Subject: Four-jaw power chuck for CNC lathes

Hello,

We sell workholding to turning shops. More of them now machine square blocks and thin flanges, which sit badly in three jaws. We need a self-centring four-jaw power chuck with a through bore, worked by the lathe's own hydraulic cylinder through its drawtube. We expect to sell 400 a year, and each should cost us no more than 1,500 euros to make.

Round bar up to 45 mm must pass through, and square blocks up to 80 mm across are gripped from outside. The cylinder pulls 38 kN at most, over 18 mm. From that we want 80 kN of total static grip when greased, and jaws that open at least 6 mm on the diameter. A third of the grip must remain at 3,000 rpm, with balance to G6.3. Nothing may swing outside 270 mm diameter or stand more than 160 mm ahead of the spindle face. The mounted chuck must stay under 30 kg; setters hoist it by an M10 eye.

The spindle nose is A2-6 to ISO 702-1: 106.375 mm taper, M12 bolts on 133.4 mm, 19.05 mm drive button. The drawtube has an outside M60 x 2 thread. Its end varies by up to 2 mm between lathes, and the setter must be able to correct for that from the front with the chuck mounted. Users bore their own jaws, from blanks to the 8 inch pattern: 1.5 mm x 60 degree serration, 14 mm slot, M12 bolts 25 mm apart.

Coolant and chips fly all shift. Chips must stay out of the drive, and daily greasing must not need anything taken off.

Our works turns, mills, grinds, hardens, welds and bends sheet. We buy in castings, forgings, sintered and moulded parts, extrusions, bar and standard hardware.

Regards,
Product manager, workholding

---

## How large the chuck may be

The swing and mass limits settle the diameter. A 254 mm body with jaws standing out as far as mine would swing about 285 mm. By area it would weigh 24.6 x (254/210)² = 36 kg. I take a 210 mm body, 91 mm long.

Each jaw must hold 94/4 = 23.5 kN at the grip I aim for. The work pushes outward about 21 mm ahead of the face, while the drive pulls inward up to 54 mm behind it. Each guideway therefore takes a tipping moment of 23.5 kN x 75 mm = 1.76 kN m. That moment, more than the grip itself, shapes the body.

## Turning a pull into a grip

Levers or wedges can turn the drawtube's motion through a right angle. A lever end of 8 mm radius and 20 mm width would press on its jaw with 0.418 x √(23,500 x 210,000 / (20 x 8)) = 2,300 MPa, and it slides under that pressure. A wedge has flat faces. Mine carry about 30 kN on two strips of some 6 x 18.5 mm, roughly 140 MPa, so I use a sliding plunger with four inclined T-grooves.

The angle is a trade between grip and opening. At 9 degrees the cylinder's whole 18 mm opens the jaws only 5.7 mm on diameter. At 20 degrees and friction 0.09 the grip is 38/tan(25.1°) = 81 kN before the guideways take their share, which leaves too little. At 13 degrees the same sum gives 116 kN; after friction in the guideways I estimate 94 kN. A plunger stroke of 16 mm opens the jaws 2 x 16 x tan 13° = 7.4 mm.

The plunger is 129.96 mm in diameter, wider than the space inside the mounting bolts. Kept inside them it could be about 116 mm, and the steel outside the grooves would thin from about 13 mm to 6 mm at their rear. Instead, the bolts pass through scallops in its rim.

## Guideways that resist tipping

Each master jaw runs in a T-shaped guideway. A 35 mm neck guides it sideways with 0.04 mm play, and 57 mm wide rails run under lips 14 mm thick, or 8 mm beneath the cover. The inner ends of the rails lift the lips, by an estimated 13 kN each. A 5 mm hole drilled along each lip's root replaces a sharp corner. The stress range there is still estimated at 750 MPa near the closed position, which rules out cast iron. The body is 42CrMo4, turned from a forged round, milled, hardened and ground.

The master jaws are 20MnCr5, case hardened for the sliding faces. A block around one weighs 2.1 kg and the finished jaw about 0.7 kg. At 1,600 a year, drop forging avoids cutting most of that to chips, so the cost target decides for it. The plunger, also 20MnCr5, is turned; its grooves run right through so that cutter and grinding wheel can leave.

## Jaws the user can bore

The soft jaws are milled from C45 and left unhardened. They are 35 mm wide, so four of them, set five teeth inward, can close to 17.75 mm from the axis without touching. A T-nut in each master jaw takes the two M12 bolts and locates the blank sideways; the serration carries the grip. Its roots are rounded to 0.1 mm and the T-slots' corners to 0.4 mm, as sharp ones would invite cracks; tooth tips and T-nut still clear them.

Speed limits their mass. A jaw set weighs 1.58 kg. Fully open, set two teeth outward and with its blank turned end for end, it pulls away with 1.58 x 0.078 x 314² = 12.2 kN at 3,000 rpm.

## Catching a drawtube that varies

A draw nut of tempered 42CrMo4 screws onto the tube. In C45 it might first yield near 44 kN, too close to the full pull; this steel has about twice the yield strength, which gives 2 x 44 = 88 kN. Its flange is trapped between plunger and retaining ring with 0.2 mm end play, so it can turn while the plunger cannot. A tubular wrench reaches its four slots through the bore. Twelve notches and a sprung 4 mm ball hold the setting in steps of 2/12 = 0.17 mm of draw.

The flange bears on about 517 mm², so 38 kN gives 74 MPa. Four M10 screws hold the ring, at 9,500/58 = 164 MPa each from the pull.

Length decides where the ring goes. Behind a plunger with the same 41 mm guide length, and with a plain adapter, the chuck would stand 162 mm ahead of the spindle. I sink the ring 14 mm into the plunger and let it enter the adapter by 4 mm, which brings this to 144 mm.

## Closing the back

A taper cut directly in the body would save a part, but the 130 mm plunger could not enter through a 106 mm taper. A separate adapter closes the back after assembly. It sits in a 170 mm recess and is turned from 42CrMo4, hardened and ground. Its recess floor is the plunger's rear stop.

## Chips, grease and balance

The C45 cover has a sleeve that stays at least 3 mm inside the plunger. Its lips overlap the jaws' heels by 2.3 mm when open. The T-slots end blind, so they give chips no way to the wedges. Drillings carry grease from a nipple in each jaw's end to the rails and hook.

The guideways run out through the rim, where each would offer chips a mouth of 35 x 14 + 59 x 15 + 27 x 4 = 1,480 mm². A cap of 1 mm steel sheet, bent to the rim and held by two M5 screws, closes each mouth once the T-nut is in, except for a 14 mm hole for the grease gun. The jaws' outer corners are bevelled to stay 0.5 mm clear of it. At 3,000 rpm a cap pulls on its screws with 0.028 x 0.102 x 314² = 280 N.

The hole for the lifting eye removes about 1,240 g mm, while G6.3 allows 0.020 mm x 24,600 g = 490 g mm at 3,000 rpm. A drilled hole opposite makes up for it.

Screws, balls, springs, nipples and the wrench's handle are bought. T-nut, draw nut, ring and wrench come from stock already tempered to 30 HRC, which saves hardening them after machining.

## Putting it together

The plugged master jaws enter their guideways from the central cavity, and the nipples go in. Nut, ball, spring and set screw are fitted in the ring, which is screwed to the plunger. With the jaws pushed 4.6 mm past closed, the plunger goes in from behind and its grooves draw the hooks outward. The adapter follows. On the lathe the nut is screwed to the drawtube, then come mounting bolts, cover, T-nuts, caps and soft jaws.

## Check against the brief

- **Bar, 45 mm:** met; the smallest bore is 52 mm.
- **Blocks, 80 mm:** met; about 15 mm of jaw remains ahead of the bolt counterbores.
- **Grip, 80 kN:** missed as drawn. I estimate 94 kN greased, but about 71 kN if the slides run dry, and the plunger may yield from a pull of 24 kN, which gives only 94 x 24/38 = 59 kN.
- **Opening, 6 mm:** met, 7.4 mm, within the cylinder's 18 mm.
- **A third of the grip at 3,000 rpm:** missed as drawn, for the same reason. At full pull the sums leave 48 %, still to be tested, but at 24 kN only (59 - 4 x 12.2)/59 = 17 %. At 3,600 rpm even full pull leaves only 25 %.
- **Balance G6.3:** to be tested on the finished chuck.
- **Swing, 270 mm:** met at 241 mm with blanks open and two teeth outward. Turned end for end, blanks of 95 mm would swing up to 283 mm and miss it, so mine are five teeth shorter at the gripping end, 87.5 mm: 283 - 2 x 7.5 = 268 mm.
- **Length, 160 mm:** met, 144 mm.
- **Mass, 30 kg:** met, 24.6 kg mounted; the wrench brings the delivery to 25.5 kg.
- **Nose, drawtube thread, jaw pattern, M10 eye:** met; the adapter has the 106.375 mm taper, 13.5 mm holes for M12 on 133.4 mm and a 19.5 mm pocket for the 19.05 mm button, the nut M60 x 2, the jaws 1.5 mm x 60 degrees, a 14 mm slot and M12 bolts 25 mm apart, and the body an M10 thread 18 mm deep.
- **Drawtube variation, 2 mm:** met; a 3 mm relief in the nut takes it with full thread engagement. Cover and soft jaws come off for setting.
- **Chips:** missed. The caps close the guideways at the rim, but there are no seals. Coolant and fine chips can still get in through the grease holes and through the gap of 35 x 5 mm between a closed jaw's end and its cap. Seals have to be worked out, and the result is to be tested.
- **Greasing with nothing removed:** met; the gun reaches each nipple through the 14 mm hole in its cap.
- **Cost, 1,500 euros:** not costed, which has to be done before release. Forged jaws, pre-tempered stock and bought hardware serve it; the long drilled reliefs work against it.

The weak spots are these. The body's lips have an estimated fatigue margin of only 1.2. Estimates for the rear edges of the plunger's grooves disagree, and the lowest puts first yield near 24 kN, below the full pull. A first article therefore needs proof loading. Before that, the lips must grow thicker and the ring sit less deep in the plunger, by amounts to be worked out within the 16 mm and 5 kg still free. All four jaws move together, so on an uneven block only two may bear, and the operating manual halves the pull for such work. At 3,000 rpm that would leave nothing, as 4 x 12.2 = 49 kN exceeds the 47 kN of grip, so the manual also has the speed capped at 2,000 rpm in the lathe's control, where 71/2 - 4 x 12.2 x (2/3)² = 14 kN remain even on dry slides. For gripping from inside it halves the pull too. Uneven blocks thus miss both the 80 kN and the 3,000 rpm. That stays open: either the drive must let opposite pairs of jaws close independently, or the client must agree to the lower limits, which I have still to ask.

The model that follows doesn't have the thicker lips and the shallower ring seat yet, and I hold back its release until it has them and the seals, its cost is worked out and the question of uneven blocks is settled.

design.py (build123d, millimetres) builds the pieces and their assembly, and ends with product, the parts list, where each made piece names the folder of its shop programs. Its other words: bodies: what moves as one, the first standing still; joins: how the copies of a body hold; joints: a tree, each at 0 in the pose drawn; holds_by: the pair that keeps a setting, or hand, or load; stops: copies that meet at the end of a range; couples: gears, screws, belts and cables; followers: pushed along until they touch; springs: their two ends; order: each copy with the way it comes from, and how far; show: about six seconds of the product at work; stands: false if it is held, hung or bolted down; mounted: what a wall, door or bench holds; beside: lies by the product; hosted: borne by the machine named in part_of; part_of: the larger machine; yearly: how many are made in a year; spec: the ratings, loads, sizes and flows of such a product; tolerances: datums, sizes and fits that matter, by piece.

FILE: design.py
"""Four-jaw through-hole wedge power chuck, 210 mm, for an A2-6 spindle nose.

The chuck's axis is z, its face is z = 0, and the first jaw slides along x.
"""
from math import cos, radians, sin, sqrt, tan

from build123d import *


PITCH = {4: 0.7, 5: 0.8, 6: 1, 8: 1.25, 10: 1.5, 12: 1.75, 60: 2}  # ISO 261
EDGE, DRILL_POINT = 0.5, 0.3
PLAY = 0.04  # ground slides
JAWS = (0, 90, 180, 270)
BETWEEN = 45
M6_CLEAR, M6_SINK_D, M6_SINK_H = 6.6, 11, 7

# Wedge drive: 16 of draw gives 7.4 on the gripping diameter
WEDGE, STROKE = 13, 16
SLOPE = tan(radians(WEDGE))
DRAW = 11  # the plunger stands this far ahead of its rear stop
PULL, GRIP = 38000, 94000  # rated newtons, freshly greased; half of each if only two jaws bear
LEAD = 1  # chamfers that lead the hooks into the wedge grooves

# Body
BODY_D, BODY_L = 210, 91
BORE = 52
RIM_W, RIM_H, BACK_EDGE = 3.5, 2, 1
FACE_RINGS, FACE_RING_W = (96, 161), 1.2
COVER_SEAT_D, COVER_SEAT_H = 82, 6
CENTRE_D = 57
CAVITY_D, CAVITY_Z = 130, -28  # the bolt holes run on as flutes in its wall
RECESS_D, RECESS_H = 170, 5  # 8 inch power chuck recess
RECESS_Z = RECESS_H - BODY_L
WAY_W, RAIL_SLOT_W, RAIL_TOP, RAIL_FLOOR = 35, 59, -14, -29
CHANNEL_W, CHANNEL_Z, MOUTH_EDGE = 27, -33, 0.8
LIP_EDGE = 1  # clears the corner of the jaw's rail
LIP_ROOT_D, LIP_ROOT_Z = 5, RAIL_TOP - 2  # the lips' roots are rounded by a drilled relief
POCKET_W, POCKET_R, POCKET_Z = 18, 72, -49  # room for the hook's web
BOLT_CIRCLE, BOLT_CLEAR = 133.4, 13.5  # ISO 702-1 A2-6, M12
BOLT_SINK_D, BOLT_SINK_H = 20, 23
FIXTURE_CIRCLE, FIXTURE_TAP, FIXTURE_DEPTH = 176, 8, 14
EYE_ANGLE, EYE_Z, EYE_TAP, EYE_DEPTH = 135, -40, 10, 18
BALANCE_CIRCLE, BALANCE_D, BALANCE_H = 190, 10, 20  # makes up for the eye's hole
MARK_X, MARK_W, MARK_L = 90, 0.6, 5  # index on the jaw; closed, middle and open on the face
COVER_CIRCLE, COVER_TAP = 68, 5
ADAPTER_CIRCLE, ADAPTER_ANGLE, ADAPTER_DEPTH = 150, 70, 12

# Wedge plunger, its front at z = 0
PLUNGER_L, PLUNGER_BORE = 41, 56.5
GROOVE_X, GROOVE_T, GROOVE_W, GROOVE_NECK = 32, 12, 36, 20.5
GROOVE_END_D = 12.2  # drilled ends round the lips' roots and let the wheel run out
RING_SEAT_D, NUT_ROOM_D, NUT_ROOM_H, SEAT_R = 114.2, 67, 6, 0.8
RING_CIRCLE, RING_TAP, RING_DEPTH = 93, 10, 14

# Master jaw, as it lies when closed
HEEL, TOE, JAW_END, JAW_TOP = 28.5, 35, 100, 3
HEEL_Z, HEEL_BEVEL = -COVER_SEAT_H - 0.3, 7  # runs close under the cover and clears the next jaw
RAIL_W, RAIL_BEVEL, END_W = 57, 3.5, 26  # when open, the outer end stays 0.5 clear of its cap
KEEL_W, KEEL_Z = 25, -31.5
RUNOUT_Z, RUNOUT_H, RUNOUT_R = RAIL_TOP + 0.15, 4, 1.5  # relief for the grinding wheel
SLOT_W = 14  # 8 inch jaw standard
SLOT_HEAD_W, SLOT_LIP, SLOT_FLOOR, SLOT_R = 22, -5, -14.5, 0.4  # the T-nut's corners clear the radius
SLOT_END = 46.5  # centre of its blind end, which keeps chips from the wedge
HOOK_W, HOOK_Z, LIP_R = 34, -64, 3
WEB_W, WEB_TIP, WEB_X, WEB_R = 14, 53, 67, 16
ARCH_X, ARCH_Z, ARCH_R, KEEL_R = 62, -22, 5, 2  # room for the plunger's lips
ROOT_Z = CAVITY_Z + 1
LIGHTEN_D, LIGHTEN_Z, LIGHTENING = 8, (RAIL_TOP + RAIL_FLOOR) / 2, ((78, 23), (89, 19))  # (x, depth)
NIPPLE_Z, NIPPLE_SINK_D = -23, 14
NIPPLE_SINK_H, NIPPLE_TAP, NIPPLE_DEPTH, GALLERY_X = 10, 6, 8, 40
GREASE_D, RAIL_FEED = 3, (68.5, 21.5)  # (x, y)
RISER_X, HOOK_FEED_D, HOOK_FEED_Y, HOOK_FEED_Z = 44, 2.5, 13.5, -51  # outlets that the plunger always covers
PLUG_TAP, PLUG_L, PLUG_DEPTH, PLUG_SUNK = 5, 5, 6.4, 0.1
TRACK_D, TRACK_H, TRACK_TOP, TRACK_UNDER = 6, 0.8, (38, 80), (69, 93)  # grease grooves

# Serration 1.5 x 60 degrees
TOOTH_PITCH, TOOTH_ANGLE, TOOTH_TIP, FIRST_GAP = 1.5, 60, 0.25, 1
GAP_W = TOOTH_PITCH - TOOTH_TIP
TOOTH_H = GAP_W / 2 / tan(radians(TOOTH_ANGLE / 2))  # to the point of the vee
TOOTH_R = 0.1  # rounds the roots, and the tips still clear them
MESH = TOOTH_H * (1 - TOOTH_TIP / GAP_W)

# Soft jaw and T-nut, 8 inch jaw standard
SOFT_L, SOFT_W, SOFT_H, SOFT_GROOVE_H, SOFT_EDGE = 87.5, 35, 37, 5, 0.7  # swings 268 turned end for end
JAW_BOLT, JAW_BOLT_X, JAW_BOLT_STEP = 12, 50.5, 25
JAW_CLEAR, JAW_SINK_D, JAW_SINK_H = 13, 19, 22
OVERHANG = 6.5  # pitches by which the soft jaw stands inside the master jaw
NOSE = TOE - OVERHANG * TOOTH_PITCH
TNUT_L, TNUT_W, TNUT_FOOT, TNUT_NECK = 42, 21, 8.5, 11.5

# Cover
COVER_D, COVER_FLATS, COVER_T = 81.8, 64, 5
COVER_LIPS, COVER_BEVEL = 69, 30  # the flats slope out to lips that stay over the jaws' heels
COVER_CLEAR, COVER_SINK_D, COVER_SINK_H = 5.5, 10, 3
SLEEVE_D, SLEEVE_L = 56, 41

# Sheet cap over each guideway's end, bent to the rim, its top at z = 0
CAP_T, CAP_H, CAP_ARC, CAP_CLEAR = 1, 38, 54, 5.5
CAP_TAP, CAP_DEPTH, CAP_ANGLE, CAP_SCREW_Z = 5, 8, 23, -19

# Retaining ring, draw nut and detent, the ring's front at z = 0
RING_D, RING_T, RING_BORE = 114, 19, 66.2
RING_ROOM_D, RING_ROOM_H = 115, 4  # recess in the adapter, whose floor is the rear stop
RING_Z = RECESS_Z - RING_ROOM_H + RING_T + STROKE - CAVITY_Z
RING_CLEAR, RING_SINK_D, RING_SINK_H = 11, 17, 10.5
FLANGE_ROOM_D, FLANGE_ROOM_H, NOTCH_W, NOTCH_H = 72.5, 7.2, 36, 6
TIP_ROOM_X, TIP_ROOM_H, TIP_ROOM_R = 37.5, 9.5, 4.5
NUT_D, NUT_FRONT, NUT_BACK, NUT_WALL = 66, 5.5, -19, 7
FLANGE_D, FLANGE_T = 72, 7
DRAW_THREAD, UNDERCUT_D, UNDERCUT_W = 60, 60.5, 3  # M60 x 2 for the drawtube
THREAD_END = NUT_FRONT - NUT_WALL - UNDERCUT_W
WRENCH_W, WRENCH_H = 8, 5
FLUTES, FLUTE_H, FLUTE_L = 12, 0.8, 11
BALL_D, DETENT_ANGLE, DETENT_Z, DETENT_TAP, DETENT_DEPTH, SET_SCREW_L = 4, 29, -10.5, 5, 7.5, 6
BALL_R = (NUT_D + BALL_D) / 2 - FLUTE_H
SPRING_D, SPRING_WIRE, SPRING_L, SPRING_FREE = 3.8, 0.6, 15, 20
SPRING_R = BALL_R + sqrt((BALL_D / 2) ** 2 - (SPRING_D / 2 - SPRING_WIRE) ** 2)

# Adapter for the ISO 702-1 A2-6 nose, its spindle face at z = 0
ADAPTER_D, ADAPTER_T = RECESS_D - 0.01, 19
TAPER_D, TAPER = 106.375, 7.125
TAPER_SMALL = TAPER_D - 2 * ADAPTER_T * tan(radians(TAPER))
BUTTON_D, BUTTON_H, BUTTON_ANGLE = 19.5, 9, BETWEEN - 30
JACK_ANGLE, JACK_TAP = 115, 8

# Wrench for the draw nut
TUBE_D, TUBE_BORE, TUBE_L, LUG_W, LUG_H = 56, 48, 120, 7.6, 4.5
HANDLE_D, HANDLE_L, HANDLE_Z = 16, 180, 18  # an m6 dowel, pressed into reamed holes

UP = (Align.CENTER, Align.CENTER, Align.MIN)
DOWN = (Align.CENTER, Align.CENTER, Align.MAX)


def circle(d, start=BETWEEN, count=4):
    """Evenly spaced (x, y) on a circle."""
    angles = [radians(start + 360 * i / count) for i in range(count)]
    return [(d / 2 * cos(a), d / 2 * sin(a)) for a in angles]


BOLTS, FIXTURES, COVER_SCREWS = circle(BOLT_CIRCLE), circle(FIXTURE_CIRCLE), circle(COVER_CIRCLE)
ADAPTER_SCREWS = circle(ADAPTER_CIRCLE, ADAPTER_ANGLE)
RING_SCREWS = circle(RING_CIRCLE)
BUTTONS = circle(BOLT_CIRCLE, BUTTON_ANGLE, 2)  # the second pocket balances the first
JACKS = circle(ADAPTER_CIRCLE, JACK_ANGLE, 2)
BALANCE = circle(BALANCE_CIRCLE, EYE_ANGLE + 180, 1)
LIP_ROOTS = [(side * RAIL_W / 2, LIP_ROOT_Z) for side in (1, -1)]
MARKS = [MARK_X + share * STROKE * SLOPE for share in (0, 0.5, 1)]


def front(points, z=0):
    return [Pos(x, y, z) for x, y in points]


def rear(points, z=0):
    return [Pos(x, y, z) * Rot(180, 0, 0) for x, y in points]


def radial(angle, r, z):
    return Rot(0, 0, angle) * Pos(r, 0, z) * Rot(0, 90, 0)


def rail_edges(x, z):
    return [Pos(x, side * RAIL_W / 2, z) * Rot(-90 * side, 0, 0) for side in (1, -1)]


def symmetric(*half):
    """A closed section from its right half, given bottom to top."""
    return [*half, *[(-u, v) for u, v in reversed(half)]]


def core(size):
    """The tap drill."""
    return round(size - PITCH[size], 1)


def drilled(size, depth):
    """Depth of the core hole under a blind thread."""
    return depth + 3 * PITCH[size]


def tapped(size, depth, edge=EDGE):
    CounterSinkHole(size / 2, size / 2 + edge, depth, 90)
    Hole(core(size) / 2, drilled(size, depth))


def groove_floor(z):
    """Distance of a wedge groove's floor from the axis, with the chuck closed."""
    return GROOVE_X + (CAVITY_Z - STROKE - z) * SLOPE


def hook_back(z):
    return groove_floor(z) + PLAY


def hook_lip(z):
    return groove_floor(z) + GROOVE_T - PLAY


KNEE_Z = (hook_back(0) - HEEL) / SLOPE
HOOK_BACK = [(HEEL, ROOT_Z), (HEEL, KNEE_Z), (hook_back(HOOK_Z + LEAD), HOOK_Z + LEAD),
             (hook_back(HOOK_Z) + LEAD, HOOK_Z)]
RELIEF = [(WEB_X + WEB_R, KEEL_Z), (ARCH_X, KEEL_Z), (ARCH_X, ARCH_Z), (hook_lip(ARCH_Z), ARCH_Z),
          (hook_lip(HOOK_Z + LEAD), HOOK_Z + LEAD), (hook_lip(HOOK_Z + LEAD) - GROOVE_T, HOOK_Z + LEAD - GROOVE_T)]
HOOK_FEED = Pos(hook_back(HOOK_FEED_Z), 0, HOOK_FEED_Z) * Rot(0, -90 - WEDGE, 0)
PLUGS = [*rail_edges(RAIL_FEED[0], NIPPLE_Z), *rear([(RISER_X, 0)], HOOK_Z)]
CAP_SCREWS = [radial(angle + side * CAP_ANGLE, BODY_D / 2, CAP_SCREW_Z) for angle in JAWS for side in (-1, 1)]
GROOVE_ENDS = [((GROOVE_X + GROOVE_T / 2) * cos(radians(WEDGE)), side * GROOVE_W / 2)  # seen along a groove
               for side in (1, -1)]
JAW_PLAN = [(x, -y) for y, x in symmetric(
    (RAIL_W / 2 - HEEL_BEVEL, HEEL), (RAIL_W / 2, HEEL + HEEL_BEVEL),
    (RAIL_W / 2, JAW_END - RAIL_BEVEL), (END_W / 2, JAW_END))]


def tooth_gaps(start, end):
    """The gaps run on past both ends, so that the end teeth have both their flanks."""
    return [start + FIRST_GAP + i * TOOTH_PITCH for i in range(-1, int((end - start) / TOOTH_PITCH) + 1)]


def serration(start, end, z):
    """The vee gaps of a face whose tooth tips lie at z."""
    with BuildSketch(Plane.XZ) as gaps:
        with Locations([(x, z) for x in tooth_gaps(start, end)]):
            Polygon((-GAP_W / 2, 0), (0, -TOOTH_H), (GAP_W / 2, 0), (0, TOOTH_H), align=None)
        levels = gaps.vertices().group_by(Axis.Y)
        fillet([*levels[0], *levels[-1]], TOOTH_R)
    return gaps.sketch


def make_body():
    r = BODY_D / 2
    with BuildPart() as guideway:
        with BuildSketch(Plane.YZ):
            Polygon(*symmetric((CHANNEL_W / 2, CHANNEL_Z), (CHANNEL_W / 2, RAIL_FLOOR),
                               (RAIL_SLOT_W / 2, RAIL_FLOOR), (RAIL_SLOT_W / 2, RAIL_TOP),
                               (WAY_W / 2, RAIL_TOP), (WAY_W / 2, 0)), align=None)
        extrude(amount=r)
        with BuildSketch(Plane.XY.offset(CHANNEL_Z)):
            SlotCenterPoint((POCKET_R / 2, 0), (POCKET_R, 0), POCKET_W)
        extrude(amount=POCKET_Z - CHANNEL_Z)
    with BuildPart() as body:
        with BuildSketch(Plane.XZ):
            Polygon((COVER_SEAT_D / 2, 0), (COVER_SEAT_D / 2, -COVER_SEAT_H), (CENTRE_D / 2, -COVER_SEAT_H),
                    (CENTRE_D / 2, CAVITY_Z), (CAVITY_D / 2, CAVITY_Z), (CAVITY_D / 2, RECESS_Z + BACK_EDGE),
                    (CAVITY_D / 2 + BACK_EDGE, RECESS_Z), (RECESS_D / 2, RECESS_Z),
                    (RECESS_D / 2, EDGE - BODY_L), (RECESS_D / 2 + EDGE, -BODY_L),
                    (r - BACK_EDGE, -BODY_L), (r, BACK_EDGE - BODY_L), (r, -RIM_H), (r - RIM_W, 0), align=None)
            with Locations([(d / 2, 0) for d in FACE_RINGS]):
                RegularPolygon(FACE_RING_W / 2, 4, mode=Mode.SUBTRACT)
        revolve()
        with PolarLocations(0, len(JAWS)):
            add(guideway.part, mode=Mode.SUBTRACT)
        wall = body.faces().filter_by(GeomType.CYLINDER).sort_by(SortBy.AREA)[-1]
        flats = body.faces().filter_by(GeomType.PLANE).edges()
        chamfer([edge for edge in wall.edges() if edge in flats], MOUTH_EDGE)
        with BuildSketch(Plane.YZ, Plane.XZ):
            with Locations((WAY_W / 2, RAIL_TOP), (-WAY_W / 2, RAIL_TOP)):
                RegularPolygon(LIP_EDGE, 4)
            with Locations(LIP_ROOTS):
                Circle(LIP_ROOT_D / 2)
        extrude(amount=r, both=True, mode=Mode.SUBTRACT)
        with Locations(BOLTS):
            CounterSinkHole(BOLT_SINK_D / 2, BOLT_SINK_D / 2 + EDGE, BOLT_SINK_H, 90)
            Hole(BOLT_CLEAR / 2)
        with Locations(FIXTURES):
            tapped(FIXTURE_TAP, FIXTURE_DEPTH)
        with Locations(radial(EYE_ANGLE, r, EYE_Z)):
            tapped(EYE_TAP, EYE_DEPTH, BACK_EDGE)
        with Locations(CAP_SCREWS):
            tapped(CAP_TAP, CAP_DEPTH)
        with Locations(COVER_SCREWS):
            Hole(COVER_TAP / 2)
        with Locations(rear(ADAPTER_SCREWS, RECESS_Z)):
            tapped(6, ADAPTER_DEPTH)
        with Locations(rear(BALANCE, -BODY_L)):
            Hole(BALANCE_D / 2, BALANCE_H)
            with Locations((0, 0, -BALANCE_H)):
                Cone(0, BALANCE_D / 2, DRILL_POINT * BALANCE_D, align=DOWN, mode=Mode.SUBTRACT)
        with BuildSketch(Plane.XZ):
            with Locations([(x, 0) for x in MARKS]):
                RegularPolygon(MARK_W / 2, 4)
        extrude(amount=WAY_W / 2 + MARK_L, mode=Mode.SUBTRACT)
    return body.part


def track(start, end):
    """A ball mill's pass along x."""
    with BuildPart() as swept:
        with BuildSketch():
            SlotCenterPoint(((start + end) / 2, 0), (end, 0), TRACK_D)
            split(bisect_by=Plane.XZ)
        revolve(axis=Axis.X)
    return swept.part


def relief():
    """Room for one of the plunger's lips, beside the hook's web."""
    with BuildPart() as room:
        with BuildSketch(Plane.XZ.offset(WEB_W / 2)) as arch:
            Polygon(*RELIEF, (RELIEF[0][0], RELIEF[-1][1]), align=None)
            fillet(arch.vertices().group_by(Axis.Y)[-1], ARCH_R)
            fillet(arch.vertices().sort_by_distance((ARCH_X, KEEL_Z))[0], KEEL_R)
        extrude(amount=RAIL_W / 2)
        fillet(room.edges().group_by(Axis.Y)[-1], LIP_R)
    return room.part


def t_slot():
    """The wide part of the T-slot, as a cutter with rounded corners leaves it."""
    with BuildPart() as slot:
        with BuildSketch(Plane.XY.offset(SLOT_FLOOR)):
            SlotCenterPoint((JAW_END, 0), (SLOT_END, 0), SLOT_HEAD_W)
        extrude(amount=SLOT_LIP - SLOT_FLOOR)
        levels = slot.edges().group_by(Axis.Z)
        fillet([*levels[0], *levels[-1]], SLOT_R)
    return slot.part


def make_master_jaw():
    neck, top, floor = (WAY_W - PLAY) / 2, RAIL_TOP - PLAY / 2, RAIL_FLOOR + PLAY / 2
    cheek = relief()
    with BuildPart() as jaw:
        # Slide
        with BuildSketch(Plane.YZ):
            Polygon(*symmetric((KEEL_W / 2, KEEL_Z), (KEEL_W / 2, floor), (RAIL_W / 2, floor), (RAIL_W / 2, top),
                               (neck, top), (neck, JAW_TOP), (SLOT_W / 2, JAW_TOP), (SLOT_W / 2, HEEL_Z)), align=None)
            with Locations((0, RUNOUT_Z + RUNOUT_H / 2)), GridLocations(2 * (neck + RUNOUT_R), 0, 2, 1):
                RectangleRounded(4 * RUNOUT_R, RUNOUT_H, RUNOUT_R, mode=Mode.SUBTRACT)
        extrude(amount=JAW_END)
        with BuildSketch():
            Polygon(*JAW_PLAN, align=None)
        extrude(amount=BODY_L, both=True, mode=Mode.INTERSECT)
        add(t_slot(), mode=Mode.SUBTRACT)
        with Locations((0, 0, HEEL_Z)):
            Box(2 * TOE, RAIL_W, BODY_L, align=UP, mode=Mode.SUBTRACT)
        with Locations((0, 0, ROOT_Z)):
            Box(2 * (hook_lip(ROOT_Z) + ARCH_R), RAIL_W, BODY_L, align=DOWN, mode=Mode.SUBTRACT)
        for x, depth in LIGHTENING:
            with Locations(rail_edges(x, LIGHTEN_Z)):
                Hole(LIGHTEN_D / 2, depth)
        # Hook, thinned to a web behind its lips
        with BuildSketch(Plane.XZ):
            Polygon(*HOOK_BACK, (WEB_TIP, HOOK_Z), (WEB_TIP, ROOT_Z), align=None)
        extrude(amount=HOOK_W / 2, both=True)
        with BuildSketch(Plane.XZ) as web:
            Polygon((WEB_TIP, ROOT_Z), (WEB_TIP, HOOK_Z), (WEB_X, KEEL_Z), (WEB_X + WEB_R, KEEL_Z), align=None)
            fillet(web.vertices().sort_by_distance((WEB_X, KEEL_Z))[0], WEB_R)
        extrude(amount=KEEL_W / 2, both=True)
        add(cheek, mode=Mode.SUBTRACT)
        mirror(cheek, Plane.XZ, mode=Mode.SUBTRACT)
        # Grease ways: every outlet lies on a covered sliding face
        with Locations(radial(0, JAW_END, NIPPLE_Z)):
            CounterBoreHole(NIPPLE_TAP / 2, NIPPLE_SINK_D / 2, NIPPLE_SINK_H, NIPPLE_SINK_H + NIPPLE_DEPTH)
            Hole(core(NIPPLE_TAP) / 2, JAW_END - GALLERY_X)
        for plug, depth in zip(PLUGS, (RAIL_W / 2, RAIL_W / 2, NIPPLE_Z - HOOK_Z)):
            with Locations(plug):
                CounterBoreHole(core(PLUG_TAP) / 2, PLUG_TAP / 2, PLUG_DEPTH, depth)
        with Locations(RAIL_FEED, (RAIL_FEED[0], -RAIL_FEED[1])):
            Hole(GREASE_D / 2)
        for ends, z in ((TRACK_TOP, top - TRACK_H + TRACK_D / 2), (TRACK_UNDER, floor + TRACK_H - TRACK_D / 2)):
            with Locations((0, RAIL_FEED[1], z), (0, -RAIL_FEED[1], z)):
                add(track(*ends), mode=Mode.SUBTRACT)
        with Locations(HOOK_FEED), GridLocations(0, HOOK_FEED_Y, 1, 3):
            Hole(HOOK_FEED_D / 2, GROOVE_T)
        with Locations(HOOK_FEED * Pos(0, 0, TRACK_D / 2 - TRACK_H) * Rot(0, 0, 90)):
            add(track(-HOOK_FEED_Y, HOOK_FEED_Y), mode=Mode.SUBTRACT)
        # Teeth and index line
        extrude(serration(TOE, JAW_END, JAW_TOP), WAY_W, both=True, mode=Mode.SUBTRACT)
        with BuildSketch(Plane.XY.offset(JAW_TOP)):
            with Locations((MARK_X, -neck)):
                RegularPolygon(MARK_W / 2, 4)
        extrude(amount=-MARK_L, mode=Mode.SUBTRACT)
    return jaw.part


def make_soft_jaw():
    with BuildPart() as jaw:
        with BuildSketch() as plan:
            Rectangle(SOFT_L, SOFT_W, align=(Align.MIN, Align.CENTER))
            chamfer(plan.vertices(), SOFT_EDGE)
        extrude(amount=SOFT_H)
        chamfer(jaw.edges().group_by(Axis.Z)[-1], SOFT_EDGE)
        Box(2 * SOFT_L, SLOT_W, SOFT_GROOVE_H, align=UP, mode=Mode.SUBTRACT)
        with Locations((JAW_BOLT_X, 0, SOFT_H)), GridLocations(JAW_BOLT_STEP, 0, 2, 1):
            CounterSinkHole(JAW_SINK_D / 2, JAW_SINK_D / 2 + SOFT_EDGE, JAW_SINK_H, 90)
            Hole(JAW_CLEAR / 2)
        extrude(serration(0, SOFT_L, 0), SOFT_W, both=True, mode=Mode.SUBTRACT)
    return jaw.part


def make_t_nut():
    neck = (SLOT_W - PLAY) / 2
    with BuildPart() as nut:
        with BuildSketch(Plane.YZ):
            Polygon(*symmetric((TNUT_W / 2, -TNUT_FOOT), (TNUT_W / 2, 0), (neck, 0), (neck, TNUT_NECK)), align=None)
        extrude(amount=TNUT_L / 2, both=True)
        with GridLocations(JAW_BOLT_STEP, 0, 2, 1):
            Hole(JAW_BOLT / 2)
    return nut.part


def make_plunger():
    with BuildPart() as groove:
        with BuildSketch():
            with Locations((GROOVE_X, 0)):
                Rectangle(GROOVE_T, GROOVE_W, align=(Align.MIN, Align.CENTER))
                Rectangle(CAVITY_D / 2, GROOVE_NECK, align=(Align.MIN, Align.CENTER))
        extrude(amount=2 * PLUNGER_L, dir=Vector(SLOPE, 0, -1).normalized())
        with Locations(Rot(0, -WEDGE, 0)), Locations(GROOVE_ENDS):
            Cylinder(GROOVE_END_D / 2, PLUNGER_L, align=DOWN)
        with BuildSketch():
            with Locations((GROOVE_X + GROOVE_T / 2, 0)):
                SlotCenterToCenter(HOOK_W, GROOVE_T + 2 * LEAD, rotation=90)
        extrude(amount=-2 * LEAD, taper=45)
    with BuildPart() as plunger:
        Cylinder((CAVITY_D - PLAY) / 2, PLUNGER_L, align=DOWN)
        Hole(PLUNGER_BORE / 2)
        chamfer(plunger.edges().filter_by(GeomType.CIRCLE), EDGE)
        for d, z in ((RING_SEAT_D, RING_Z), (NUT_ROOM_D, RING_Z + NUT_ROOM_H)):
            with Locations((0, 0, z)):
                Cylinder(d / 2, PLUNGER_L, align=DOWN, mode=Mode.SUBTRACT)
            fillet(plunger.edges().filter_by(GeomType.CIRCLE).sort_by_distance((d / 2, 0, z))[0], SEAT_R)
        with PolarLocations(0, len(JAWS)):
            add(groove.part, mode=Mode.SUBTRACT)
        with Locations(BOLTS):  # scallops for the mounting bolts
            Hole(BOLT_CLEAR / 2)
        with Locations(rear(RING_SCREWS, RING_Z)):
            tapped(RING_TAP, RING_DEPTH)
    return plunger.part


def make_retaining_ring():
    with BuildPart() as ring:
        Cylinder(RING_D / 2, RING_T, align=DOWN)
        chamfer(ring.edges().filter_by(GeomType.CIRCLE), BACK_EDGE)
        CounterBoreHole(RING_BORE / 2, FLANGE_ROOM_D / 2, FLANGE_ROOM_H)
        with PolarLocations(RING_D / 2, len(JAWS)):  # room for the hooks, and deeper for their tips
            Box(RING_D / 2, NOTCH_W, NOTCH_H, align=DOWN, mode=Mode.SUBTRACT)
        with BuildSketch():
            with PolarLocations(TIP_ROOM_X, len(JAWS)):
                RectangleRounded(RING_D / 2, NOTCH_W, TIP_ROOM_R, align=(Align.MIN, Align.CENTER))
        extrude(amount=-TIP_ROOM_H, mode=Mode.SUBTRACT)
        with Locations(rear(RING_SCREWS, -RING_T)):
            CounterBoreHole(RING_CLEAR / 2, RING_SINK_D / 2, RING_SINK_H)
        with Locations(radial(DETENT_ANGLE, RING_D / 2, DETENT_Z)):
            CounterBoreHole(core(DETENT_TAP) / 2, DETENT_TAP / 2, DETENT_DEPTH, RING_D / 2)
    return ring.part


def make_draw_nut():
    with BuildPart() as nut:
        with Locations((0, 0, NUT_BACK)):
            Cylinder(NUT_D / 2, NUT_FRONT - NUT_BACK, align=UP)
        ends = nut.edges().filter_by(GeomType.CIRCLE).sort_by(Axis.Z)
        chamfer([ends[0], ends[-1]], EDGE)
        Cylinder(FLANGE_D / 2, FLANGE_T, align=DOWN)
        chamfer(nut.edges().filter_by(GeomType.CIRCLE).group_by(SortBy.RADIUS)[-1], EDGE)
        Hole(BORE / 2)
        with Locations(rear([(0, 0)], NUT_BACK)):
            CounterSinkHole(DRAW_THREAD / 2, DRAW_THREAD / 2 + EDGE, THREAD_END - NUT_BACK, 90)
        with Locations((0, 0, THREAD_END)):
            Cylinder(UNDERCUT_D / 2, UNDERCUT_W, align=UP, mode=Mode.SUBTRACT)
        with Locations((0, 0, NUT_FRONT)), PolarLocations(NUT_D / 2, 4):
            Box(NUT_D / 2, WRENCH_W, WRENCH_H, align=DOWN, mode=Mode.SUBTRACT)
        with Locations((0, 0, NUT_BACK)), PolarLocations(BALL_R, FLUTES, DETENT_ANGLE):
            Cylinder(BALL_D / 2, FLUTE_L, align=UP, mode=Mode.SUBTRACT)
    return nut.part


def make_cover():
    with BuildPart() as cover:
        with BuildSketch():
            Circle(COVER_D / 2)
            Rectangle(COVER_LIPS, COVER_LIPS, mode=Mode.INTERSECT)
        extrude(amount=COVER_T)
        with BuildSketch(Plane.XY.offset(COVER_T)):
            Rectangle(COVER_FLATS, COVER_FLATS)
        extrude(amount=-COVER_T, taper=-COVER_BEVEL, mode=Mode.INTERSECT)
        Cylinder(SLEEVE_D / 2, SLEEVE_L, align=DOWN)
        chamfer(cover.edges().sort_by(Axis.Z)[0], EDGE)
        with Locations((0, 0, COVER_T)):
            CounterSinkHole(BORE / 2, BORE / 2 + BACK_EDGE, counter_sink_angle=90)
        with Locations(front(COVER_SCREWS, COVER_T)):
            CounterBoreHole(COVER_CLEAR / 2, COVER_SINK_D / 2, COVER_SINK_H)
    return cover.part


def make_way_cap():
    edge = BODY_D * tan(radians(CAP_ARC / 2))
    with BuildPart() as cap:
        with BuildSketch():
            Circle(BODY_D / 2 + CAP_T)
            Circle(BODY_D / 2, mode=Mode.SUBTRACT)
            Polygon((0, 0), (BODY_D, -edge), (BODY_D, edge), align=None, mode=Mode.INTERSECT)
        extrude(amount=-CAP_H)
        with Locations(CAP_SCREWS[:2]):
            Hole(CAP_CLEAR / 2)
        with Locations(radial(0, BODY_D / 2, NIPPLE_Z)):  # for the grease gun
            Hole(NIPPLE_SINK_D / 2)
    return cap.part


def make_adapter():
    with BuildPart() as adapter:
        Cylinder(ADAPTER_D / 2, ADAPTER_T, align=UP)
        Cone(TAPER_D / 2, TAPER_SMALL / 2, ADAPTER_T, align=UP, mode=Mode.SUBTRACT)
        with Locations((0, 0, ADAPTER_T)):
            Hole(RING_ROOM_D / 2, RING_ROOM_H)
        root = (RING_ROOM_D / 2, 0, ADAPTER_T - RING_ROOM_H)
        chamfer(adapter.edges().filter_by(GeomType.CIRCLE).sort_by_distance(root)[1:], BACK_EDGE)
        fillet(adapter.edges().filter_by(GeomType.CIRCLE).sort_by_distance(root)[0], SEAT_R)
        with Locations(BOLTS):
            Hole(BOLT_CLEAR / 2)
        with Locations(JACKS):  # threads to jack it out of the body
            Hole(JACK_TAP / 2)
        with Locations(rear(BUTTONS)):
            Hole(BUTTON_D / 2, BUTTON_H)
        with Locations(rear(ADAPTER_SCREWS)):
            CounterBoreHole(M6_CLEAR / 2, M6_SINK_D / 2, M6_SINK_H)
    return adapter.part


def make_wrench():
    with BuildPart() as wrench:
        Cylinder(TUBE_D / 2, TUBE_L + LUG_H, align=UP)
        chamfer(wrench.edges().sort_by(Axis.Z)[0], BACK_EDGE)
        Hole(TUBE_BORE / 2)
        with Locations((0, 0, TUBE_L)), GridLocations(TUBE_D + LUG_W, TUBE_D + LUG_W, 2, 2):
            Box(TUBE_D, TUBE_D, LUG_H, align=UP, mode=Mode.SUBTRACT)
        with Locations(radial(0, 0, HANDLE_Z)):
            Hole(HANDLE_D / 2)
    return wrench.part


def make_wrench_handle():
    with BuildPart() as handle:
        Cylinder(HANDLE_D / 2, HANDLE_L, align=UP)
        chamfer(handle.edges().filter_by(GeomType.CIRCLE), HANDLE_D / 10)
    return handle.part


def make_detent_spring():
    with BuildPart() as spring:
        Cylinder(SPRING_D / 2, SPRING_L, align=UP)
        Hole(SPRING_D / 2 - SPRING_WIRE)
    return spring.part


def make_socket_screw(d, length, head_d, head_h, key, rounding=0):
    """Cap screw, button head screw, or set screw if it has no head."""
    with BuildPart() as screw:
        Cylinder(d / 2, length, align=DOWN)
        chamfer(screw.edges().sort_by(Axis.Z)[0], EDGE)
        if head_h:
            Cylinder(head_d / 2, head_h, align=UP)
            fillet(screw.edges().sort_by(Axis.Z)[-1], rounding)
        with BuildSketch(Plane.XY.offset(head_h)):
            RegularPolygon(key / 2, 6, major_radius=False)
        extrude(amount=-0.6 * key, mode=Mode.SUBTRACT)
    return screw.part


def make_grease_nipple():
    # DIN 3405 A, M6 x 1, for a pointed nozzle; its thread tapers and it holds a check ball
    with BuildPart() as nipple:
        with BuildSketch():
            RegularPolygon(3.5, 6, major_radius=False)
        extrude(amount=3)
        Cylinder(NIPPLE_TAP / 2, 5.5, align=DOWN)
        with Locations((0, 0, 3)):
            CounterSinkHole(1, 2.75, counter_sink_angle=120)
    return nipple.part


# Places: the axis lies level, the face looks toward -y, and the jaws stand on the diagonals.
CHUCK = Pos(0, 0, BODY_D / 2) * Rot(90, 0, 0) * Rot(0, 0, BETWEEN)
PLUNGER = CHUCK * Pos(0, 0, CAVITY_Z - STROKE + DRAW)
RING = PLUNGER * Pos(0, 0, RING_Z)
ADAPTER = CHUCK * Pos(0, 0, RECESS_Z - ADAPTER_T)
COVER = CHUCK * Pos(0, 0, -COVER_SEAT_H)
WRENCH = Pos(70, 170, 0)
MASTERS = [CHUCK * Rot(0, 0, angle) * Pos(DRAW * SLOPE, 0, 0) for angle in JAWS]
SOFTS = [place * Pos(NOSE, 0, JAW_TOP - MESH) for place in MASTERS]
JAW_BOLTS = [(JAW_BOLT_X + side * JAW_BOLT_STEP / 2, 0) for side in (-1, 1)]


def detent(r):
    return RING * radial(DETENT_ANGLE, r, DETENT_Z)


if __name__ == "__main__":
    master_jaw, soft_jaw, t_nut, nipple = make_master_jaw(), make_soft_jaw(), make_t_nut(), make_grease_nipple()
    jaw_bolt = make_socket_screw(12, 30, 18, 12, 10, 1)
    mounting_bolt = make_socket_screw(12, 100, 18, 12, 10, 1)
    ring_screw = make_socket_screw(10, 20, 16, 10, 8, 1)
    adapter_screw = make_socket_screw(6, 20, 10, 6, 5, 0.5)
    cover_screw = make_socket_screw(5, 10, 9.5, 2.75, 3, 2.4)
    set_screw = make_socket_screw(DETENT_TAP, SET_SCREW_L, 0, 0, 2.5)
    plug = make_socket_screw(PLUG_TAP, PLUG_L, 0, 0, 2.5)
    way_cap, rim_screw = make_way_cap(), make_socket_screw(5, 8, 9.5, 2.75, 3, 2.4)
    assembly = Compound(children=[
        CHUCK * make_body(),  # Body-1
        *[place * master_jaw for place in MASTERS],  # Master jaw
        *[place * soft_jaw for place in SOFTS],  # Soft jaw
        *[place * Pos(NOSE + JAW_BOLT_X, 0, SLOT_LIP) * t_nut for place in MASTERS],  # T-nut
        *[place * at * jaw_bolt for place in SOFTS for at in front(JAW_BOLTS, SOFT_H - JAW_SINK_H)],  # Jaw bolt
        *[place * radial(0, JAW_END - NIPPLE_SINK_H, NIPPLE_Z) * nipple for place in MASTERS],  # Grease nipple
        *[place * at * Pos(0, 0, -PLUG_SUNK) * plug for place in MASTERS for at in PLUGS],  # Grease plug, thread lock
        PLUNGER * make_plunger(),  # Wedge plunger-1
        RING * Pos(0, 0, FLANGE_T - FLANGE_ROOM_H) * make_draw_nut(),  # Draw nut-1
        RING * make_retaining_ring(),  # Retaining ring-1
        *[RING * at * ring_screw for at in rear(RING_SCREWS, RING_SINK_H - RING_T)],  # Ring screw
        detent(BALL_R) * Sphere(BALL_D / 2),  # Detent ball-1
        detent(SPRING_R) * make_detent_spring(),  # Detent spring-1
        detent(SPRING_R + SPRING_L + SET_SCREW_L) * set_screw,  # Set screw-1
        ADAPTER * make_adapter(),  # Adapter-1
        *[ADAPTER * at * adapter_screw for at in rear(ADAPTER_SCREWS, M6_SINK_H)],  # Adapter screw
        *[CHUCK * at * mounting_bolt for at in front(BOLTS, -BOLT_SINK_H)],  # Mounting bolt
        COVER * make_cover(),  # Cover-1
        *[COVER * at * cover_screw for at in front(COVER_SCREWS, COVER_T - COVER_SINK_H)],  # Cover screw
        *[CHUCK * Rot(0, 0, angle) * way_cap for angle in JAWS],  # Way cap
        *[CHUCK * at * Pos(0, 0, CAP_T) * rim_screw for at in CAP_SCREWS],  # Rim screw
        WRENCH * make_wrench(),  # Wrench-1
        WRENCH * radial(0, -HANDLE_L / 2, HANDLE_Z) * make_wrench_handle(),  # Wrench handle-1
    ])


def copies(name, count):
    return [f"{name}-{i + 1}" for i in range(count)]


def slides(play, angle=0):
    """Limits on the ground sides, floors and tops of a guideway, or of the jaw that runs in it."""
    rail = RAIL_W / 2 - 2
    faces = (((WAY_W - play) / 2, SLOT_LIP), (rail, RAIL_FLOOR + play / 2), (rail, RAIL_TOP - play / 2))
    return [{"at": Vector(POCKET_R, side * y, z).rotate(Axis.Z, angle), "place": 0.006, "ra": 0.8}
            for y, z in faces for side in (1, -1)]


RECESS_WALL = [RECESS_D / 2, 0, RECESS_Z - RECESS_H / 2]
FORWARD, BACK = Plane(CHUCK).z_dir, -Plane(CHUCK).z_dir
OUTWARD = {i + 1: Plane(place).x_dir for i, place in enumerate(MASTERS)}
DETENT_WAY = Plane(detent(0)).z_dir
PLUG_WAYS = {n: {f"Grease plug, thread lock-{len(PLUGS) * (n - 1) + i + 1}": Plane(MASTERS[n - 1] * at).z_dir
                 for i, at in enumerate(PLUGS)} for n in OUTWARD}

product = {
    "name": "Hydraulic four-jaw power chuck, 210 mm, A2-6",
    "yearly": 400,
    "part_of": "CNC lathe",
    "stands": False,
    "mounted": ["Adapter-1", *copies("Mounting bolt", 4)],
    "beside": ["Wrench-1", "Wrench handle-1"],
    "pieces": {
        "Body": {"folder": "body", "material": "alloy steel 42CrMo4", "finish": "ground steel"},
        "Master jaw": {"folder": "master_jaw", "material": "case-hardening steel 20MnCr5", "finish": "ground steel"},
        "Soft jaw": {"folder": "soft_jaw", "material": "steel C45", "finish": "steel"},
        "T-nut": {"folder": "t_nut", "material": "alloy steel 42CrMo4", "finish": "blackened steel"},
        "Wedge plunger": {"folder": "plunger", "material": "case-hardening steel 20MnCr5", "finish": "ground steel"},
        "Draw nut": {"folder": "draw_nut", "material": "alloy steel 42CrMo4", "finish": "steel"},
        "Retaining ring": {"folder": "retaining_ring", "material": "alloy steel 42CrMo4", "finish": "steel"},
        "Adapter": {"folder": "adapter", "material": "alloy steel 42CrMo4", "finish": "ground steel"},
        "Cover": {"folder": "cover", "material": "steel C45", "finish": "blackened steel"},
        "Way cap": {"folder": "way_cap", "material": "steel DC01", "finish": "zinc steel"},
        "Wrench": {"folder": "wrench", "material": "alloy steel 42CrMo4", "finish": "blackened steel"},
        "Wrench handle": {"bought": "ISO2338 16x180"},
        "Detent spring": {"bought": f"compression spring {SPRING_WIRE} x {SPRING_D} x {SPRING_FREE}, 2.9 N/mm",
                          "material": "spring steel", "finish": "steel", "grams": 0.4},
        "Detent ball": {"bought": "BALL 4"},
        "Set screw": {"bought": "ISO4026 M5x6"},  # the plunger's skirt keeps it from backing out
        "Grease plug, thread lock": {"bought": "ISO4026 M5x5"},
        # Cap screws are class 12.9, tightened to 105 N m (M12), 60 N m (M10) and 13 N m (M6)
        "Jaw bolt": {"bought": "ISO4762 M12x30", "finish": "blackened steel"},
        "Mounting bolt": {"bought": "ISO4762 M12x100", "finish": "steel", "hosted": True},
        "Ring screw": {"bought": "ISO4762 M10x20", "finish": "blackened steel"},
        "Adapter screw": {"bought": "ISO4762 M6x20", "finish": "blackened steel"},
        "Cover screw": {"bought": "ISO7380 M5x10", "finish": "blackened steel"},
        "Rim screw": {"bought": "ISO7380 M5x8", "finish": "blackened steel"},
        "Grease nipple": {"bought": "grease nipple DIN 3405 A M6x1", "material": "steel", "finish": "zinc steel",
                          "grams": 2,
                          "threads": [{"male": True, "d": 6, "pitch": 1, "from": [0, 0, 0], "to": [0, 0, -5.5]}]},
    },
    "bodies": {
        "body": ["Body-1"],
        "plunger": ["Wedge plunger-1", "Retaining ring-1", "Set screw-1", "Detent spring-1", *copies("Ring screw", 4)],
        "nut": ["Draw nut-1"],
        "ball": ["Detent ball-1"],
        # With its bolts slack, a soft jaw and its T-nut also shift tooth by tooth or turn end for end
        **{f"jaw {n}": [f"Master jaw-{n}", f"Soft jaw-{n}", f"T-nut-{n}", f"Grease nipple-{n}", *PLUG_WAYS[n],
                        f"Jaw bolt-{2 * n - 1}", f"Jaw bolt-{2 * n}"] for n in OUTWARD},
    },
    "joins": [["Wrench handle-1", "Wrench-1", "press"]],
    "joints": [
        # Oil trapped in the lathe's cylinder holds the plunger through the drawtube
        {"name": "draw", "type": "slide", "on": "body", "moves": "plunger", "at": PLUNGER.position,
         "axis": FORWARD, "range": [-DRAW, STROKE - DRAW], "holds_by": "load"},
        *[{"name": f"jaw {n}", "type": "slide", "on": "body", "moves": f"jaw {n}", "at": MASTERS[n - 1].position,
           "axis": way, "range": [-DRAW * SLOPE, (STROKE - DRAW) * SLOPE]} for n, way in OUTWARD.items()],
        # As it turns, the nut screws along the lathe's drawtube
        {"name": "stroke setting", "type": "hinge", "on": "plunger", "moves": "nut", "at": RING.position,
         "axis": FORWARD, "holds_by": ["Detent ball-1", "Draw nut-1"]},
        {"name": "detent", "type": "slide", "on": "plunger", "moves": "ball", "at": detent(BALL_R).position,
         "axis": DETENT_WAY, "range": [0, FLUTE_H]},
    ],
    # These end the empty stroke; in use the work stops the jaws
    "stops": [{"joint": "draw", "at": -DRAW, "between": ["Retaining ring-1", "Adapter-1"]},
              {"joint": "draw", "at": STROKE - DRAW, "between": ["Wedge plunger-1", "Body-1"]}],
    "couples": [{"follows": f"jaw {n}", "drive": "draw", "ratio": SLOPE,
                 "between": [f"Master jaw-{n}", "Wedge plunger-1"]} for n in OUTWARD],
    "followers": [{"joint": "detent", "between": ["Detent ball-1", "Draw nut-1"], "toward": -1}],
    "springs": [{"copy": "Detent spring-1", "from": ["ball", detent(SPRING_R).position],
                 "to": ["plunger", detent(SPRING_R + SPRING_L).position]}],
    "order": [
        {"put": ["Body-1"]},
        *[{"group": f"slide {n}", "steps": [
            {"put": [f"Master jaw-{n}"]},
            *[{"put": [copy], "from": way, "travel": 10} for copy, way in PLUG_WAYS[n].items()]]} for n in OUTWARD],
        *[{"put": [f"@slide {n}"], "path": [way * -55, BACK * 100]} for n, way in OUTWARD.items()],
        *[{"put": [f"Grease nipple-{n}"], "from": way, "travel": 25} for n, way in OUTWARD.items()],
        {"group": "ring", "steps": [
            {"put": ["Retaining ring-1"]},
            {"put": ["Draw nut-1"], "from": FORWARD, "travel": 25},
            *[{"put": [copy], "from": DETENT_WAY, "travel": 25}
              for copy in ("Detent ball-1", "Detent spring-1", "Set screw-1")]]},
        {"group": "wedge", "steps": [
            {"put": ["Wedge plunger-1"]},
            {"put": ["@ring"], "from": BACK, "travel": 30},
            {"put": copies("Ring screw", 4), "from": BACK, "travel": 35}]},
        # The jaws wait 4.6 inside closed, and slide outward as the grooves take their hooks
        {"put": ["@wedge"], "from": BACK, "travel": 65},
        {"put": ["Adapter-1"], "from": BACK, "travel": 20},
        {"put": copies("Adapter screw", 4), "from": BACK, "travel": 35},
        # On the lathe the nut is first screwed onto the drawtube
        {"put": copies("Mounting bolt", 4), "from": FORWARD, "travel": 130},
        {"put": ["Cover-1"], "from": FORWARD, "travel": 55},
        {"put": copies("Cover screw", 4), "from": FORWARD, "travel": 20},
        *[{"put": [f"T-nut-{n}"], "from": way, "travel": 55} for n, way in OUTWARD.items()],
        *[{"put": [f"Way cap-{n}"], "from": way, "travel": 30} for n, way in OUTWARD.items()],
        *[{"put": [f"Rim screw-{i + 1}"], "from": Plane(CHUCK * at).z_dir, "travel": 20}
          for i, at in enumerate(CAP_SCREWS)],
        {"put": copies("Soft jaw", 4), "from": FORWARD, "travel": 20},
        {"put": copies("Jaw bolt", 8), "from": FORWARD, "travel": 60},
        {"put": ["Wrench-1"], "from": [0, 0, 1], "travel": 20},
        {"put": ["Wrench handle-1"], "from": [1, 0, 0], "travel": 140},
    ],
    "show": [{"move": {"draw": STROKE - DRAW}, "seconds": 1}, {"move": {"draw": -DRAW}, "seconds": 1.5},
             {"move": {"draw": STROKE - DRAW}, "seconds": 1.5}, {"move": {"draw": -DRAW}, "seconds": 1.5},
             {"move": {"draw": 0}, "seconds": 1}],
    "tolerances": {
        "Body": {"datums": [[ADAPTER_CIRCLE / 2, 0, RECESS_Z], RECESS_WALL],
                 "features": [{"at": RECESS_WALL, "size": "H6"},
                              {"at": [CAVITY_D / 2, 0, HOOK_Z], "size": "H6", "position": 0.02, "ra": 0.8},
                              *[face for angle in JAWS for face in slides(0, angle)]]},
        "Master jaw": {"features": slides(PLAY)},
        "Wedge plunger": {"features": [{"at": radial(BETWEEN / 2, (CAVITY_D - PLAY) / 2, RING_Z).position,
                                        "size": "h6", "ra": 0.8}]},
        "Adapter": {"features": [{"at": [ADAPTER_D / 2, 0, ADAPTER_T / 2], "size": "js5"}]},
        "Soft jaw": {"features": [{"at": [SOFT_L / 4, side * SLOT_W / 2, SOFT_GROOVE_H / 2], "place": 0.012}
                                  for side in (-1, 1)]},
        "T-nut": {"features": [{"at": [0, side * (SLOT_W - PLAY) / 2, TNUT_NECK / 2], "place": 0.012}
                               for side in (-1, 1)]},
    },
    "spec": {
        "grams": 25500,  # with adapter, bolts and wrench
        "rpm": 3600,  # at full pull, master jaws and unbored soft jaws together leave a third of the grip
        "mates": [["Adapter-1", "A2-6 chuck"], ["Body-1", "power chuck 8 in"], ["Soft jaw-1", "jaw 8 in"],
                  ["Draw nut-1", "M60x2"]],
        "work": [{"drive": "draw", "by": "fluid", "out": "jaw 1", "travel": STROKE * SLOPE,
                  "newtons": GRIP / len(JAWS), "rated": PULL}],
        "flows": [{"of": "grease", "bore": 2.5,
                   "in": (MASTERS[0] * Pos(JAW_END - NIPPLE_SINK_H - NIPPLE_DEPTH, 0, NIPPLE_Z)).position,
                   "out": (MASTERS[0] * outlet).position}
                  for outlet in (HOOK_FEED * Pos(0, HOOK_FEED_Y, 2 - GROOVE_T), Pos(*RAIL_FEED, RAIL_TOP - 2))],
        "loads": [{"on": "Draw nut-1", "newtons": PULL, "way": BACK},
                  {"on": "Soft jaw-1", "newtons": GRIP / len(JAWS), "way": OUTWARD[1],
                   "at": (SOFTS[0] * Pos(0, 0, SOFT_H / 2)).position}],
    },
}
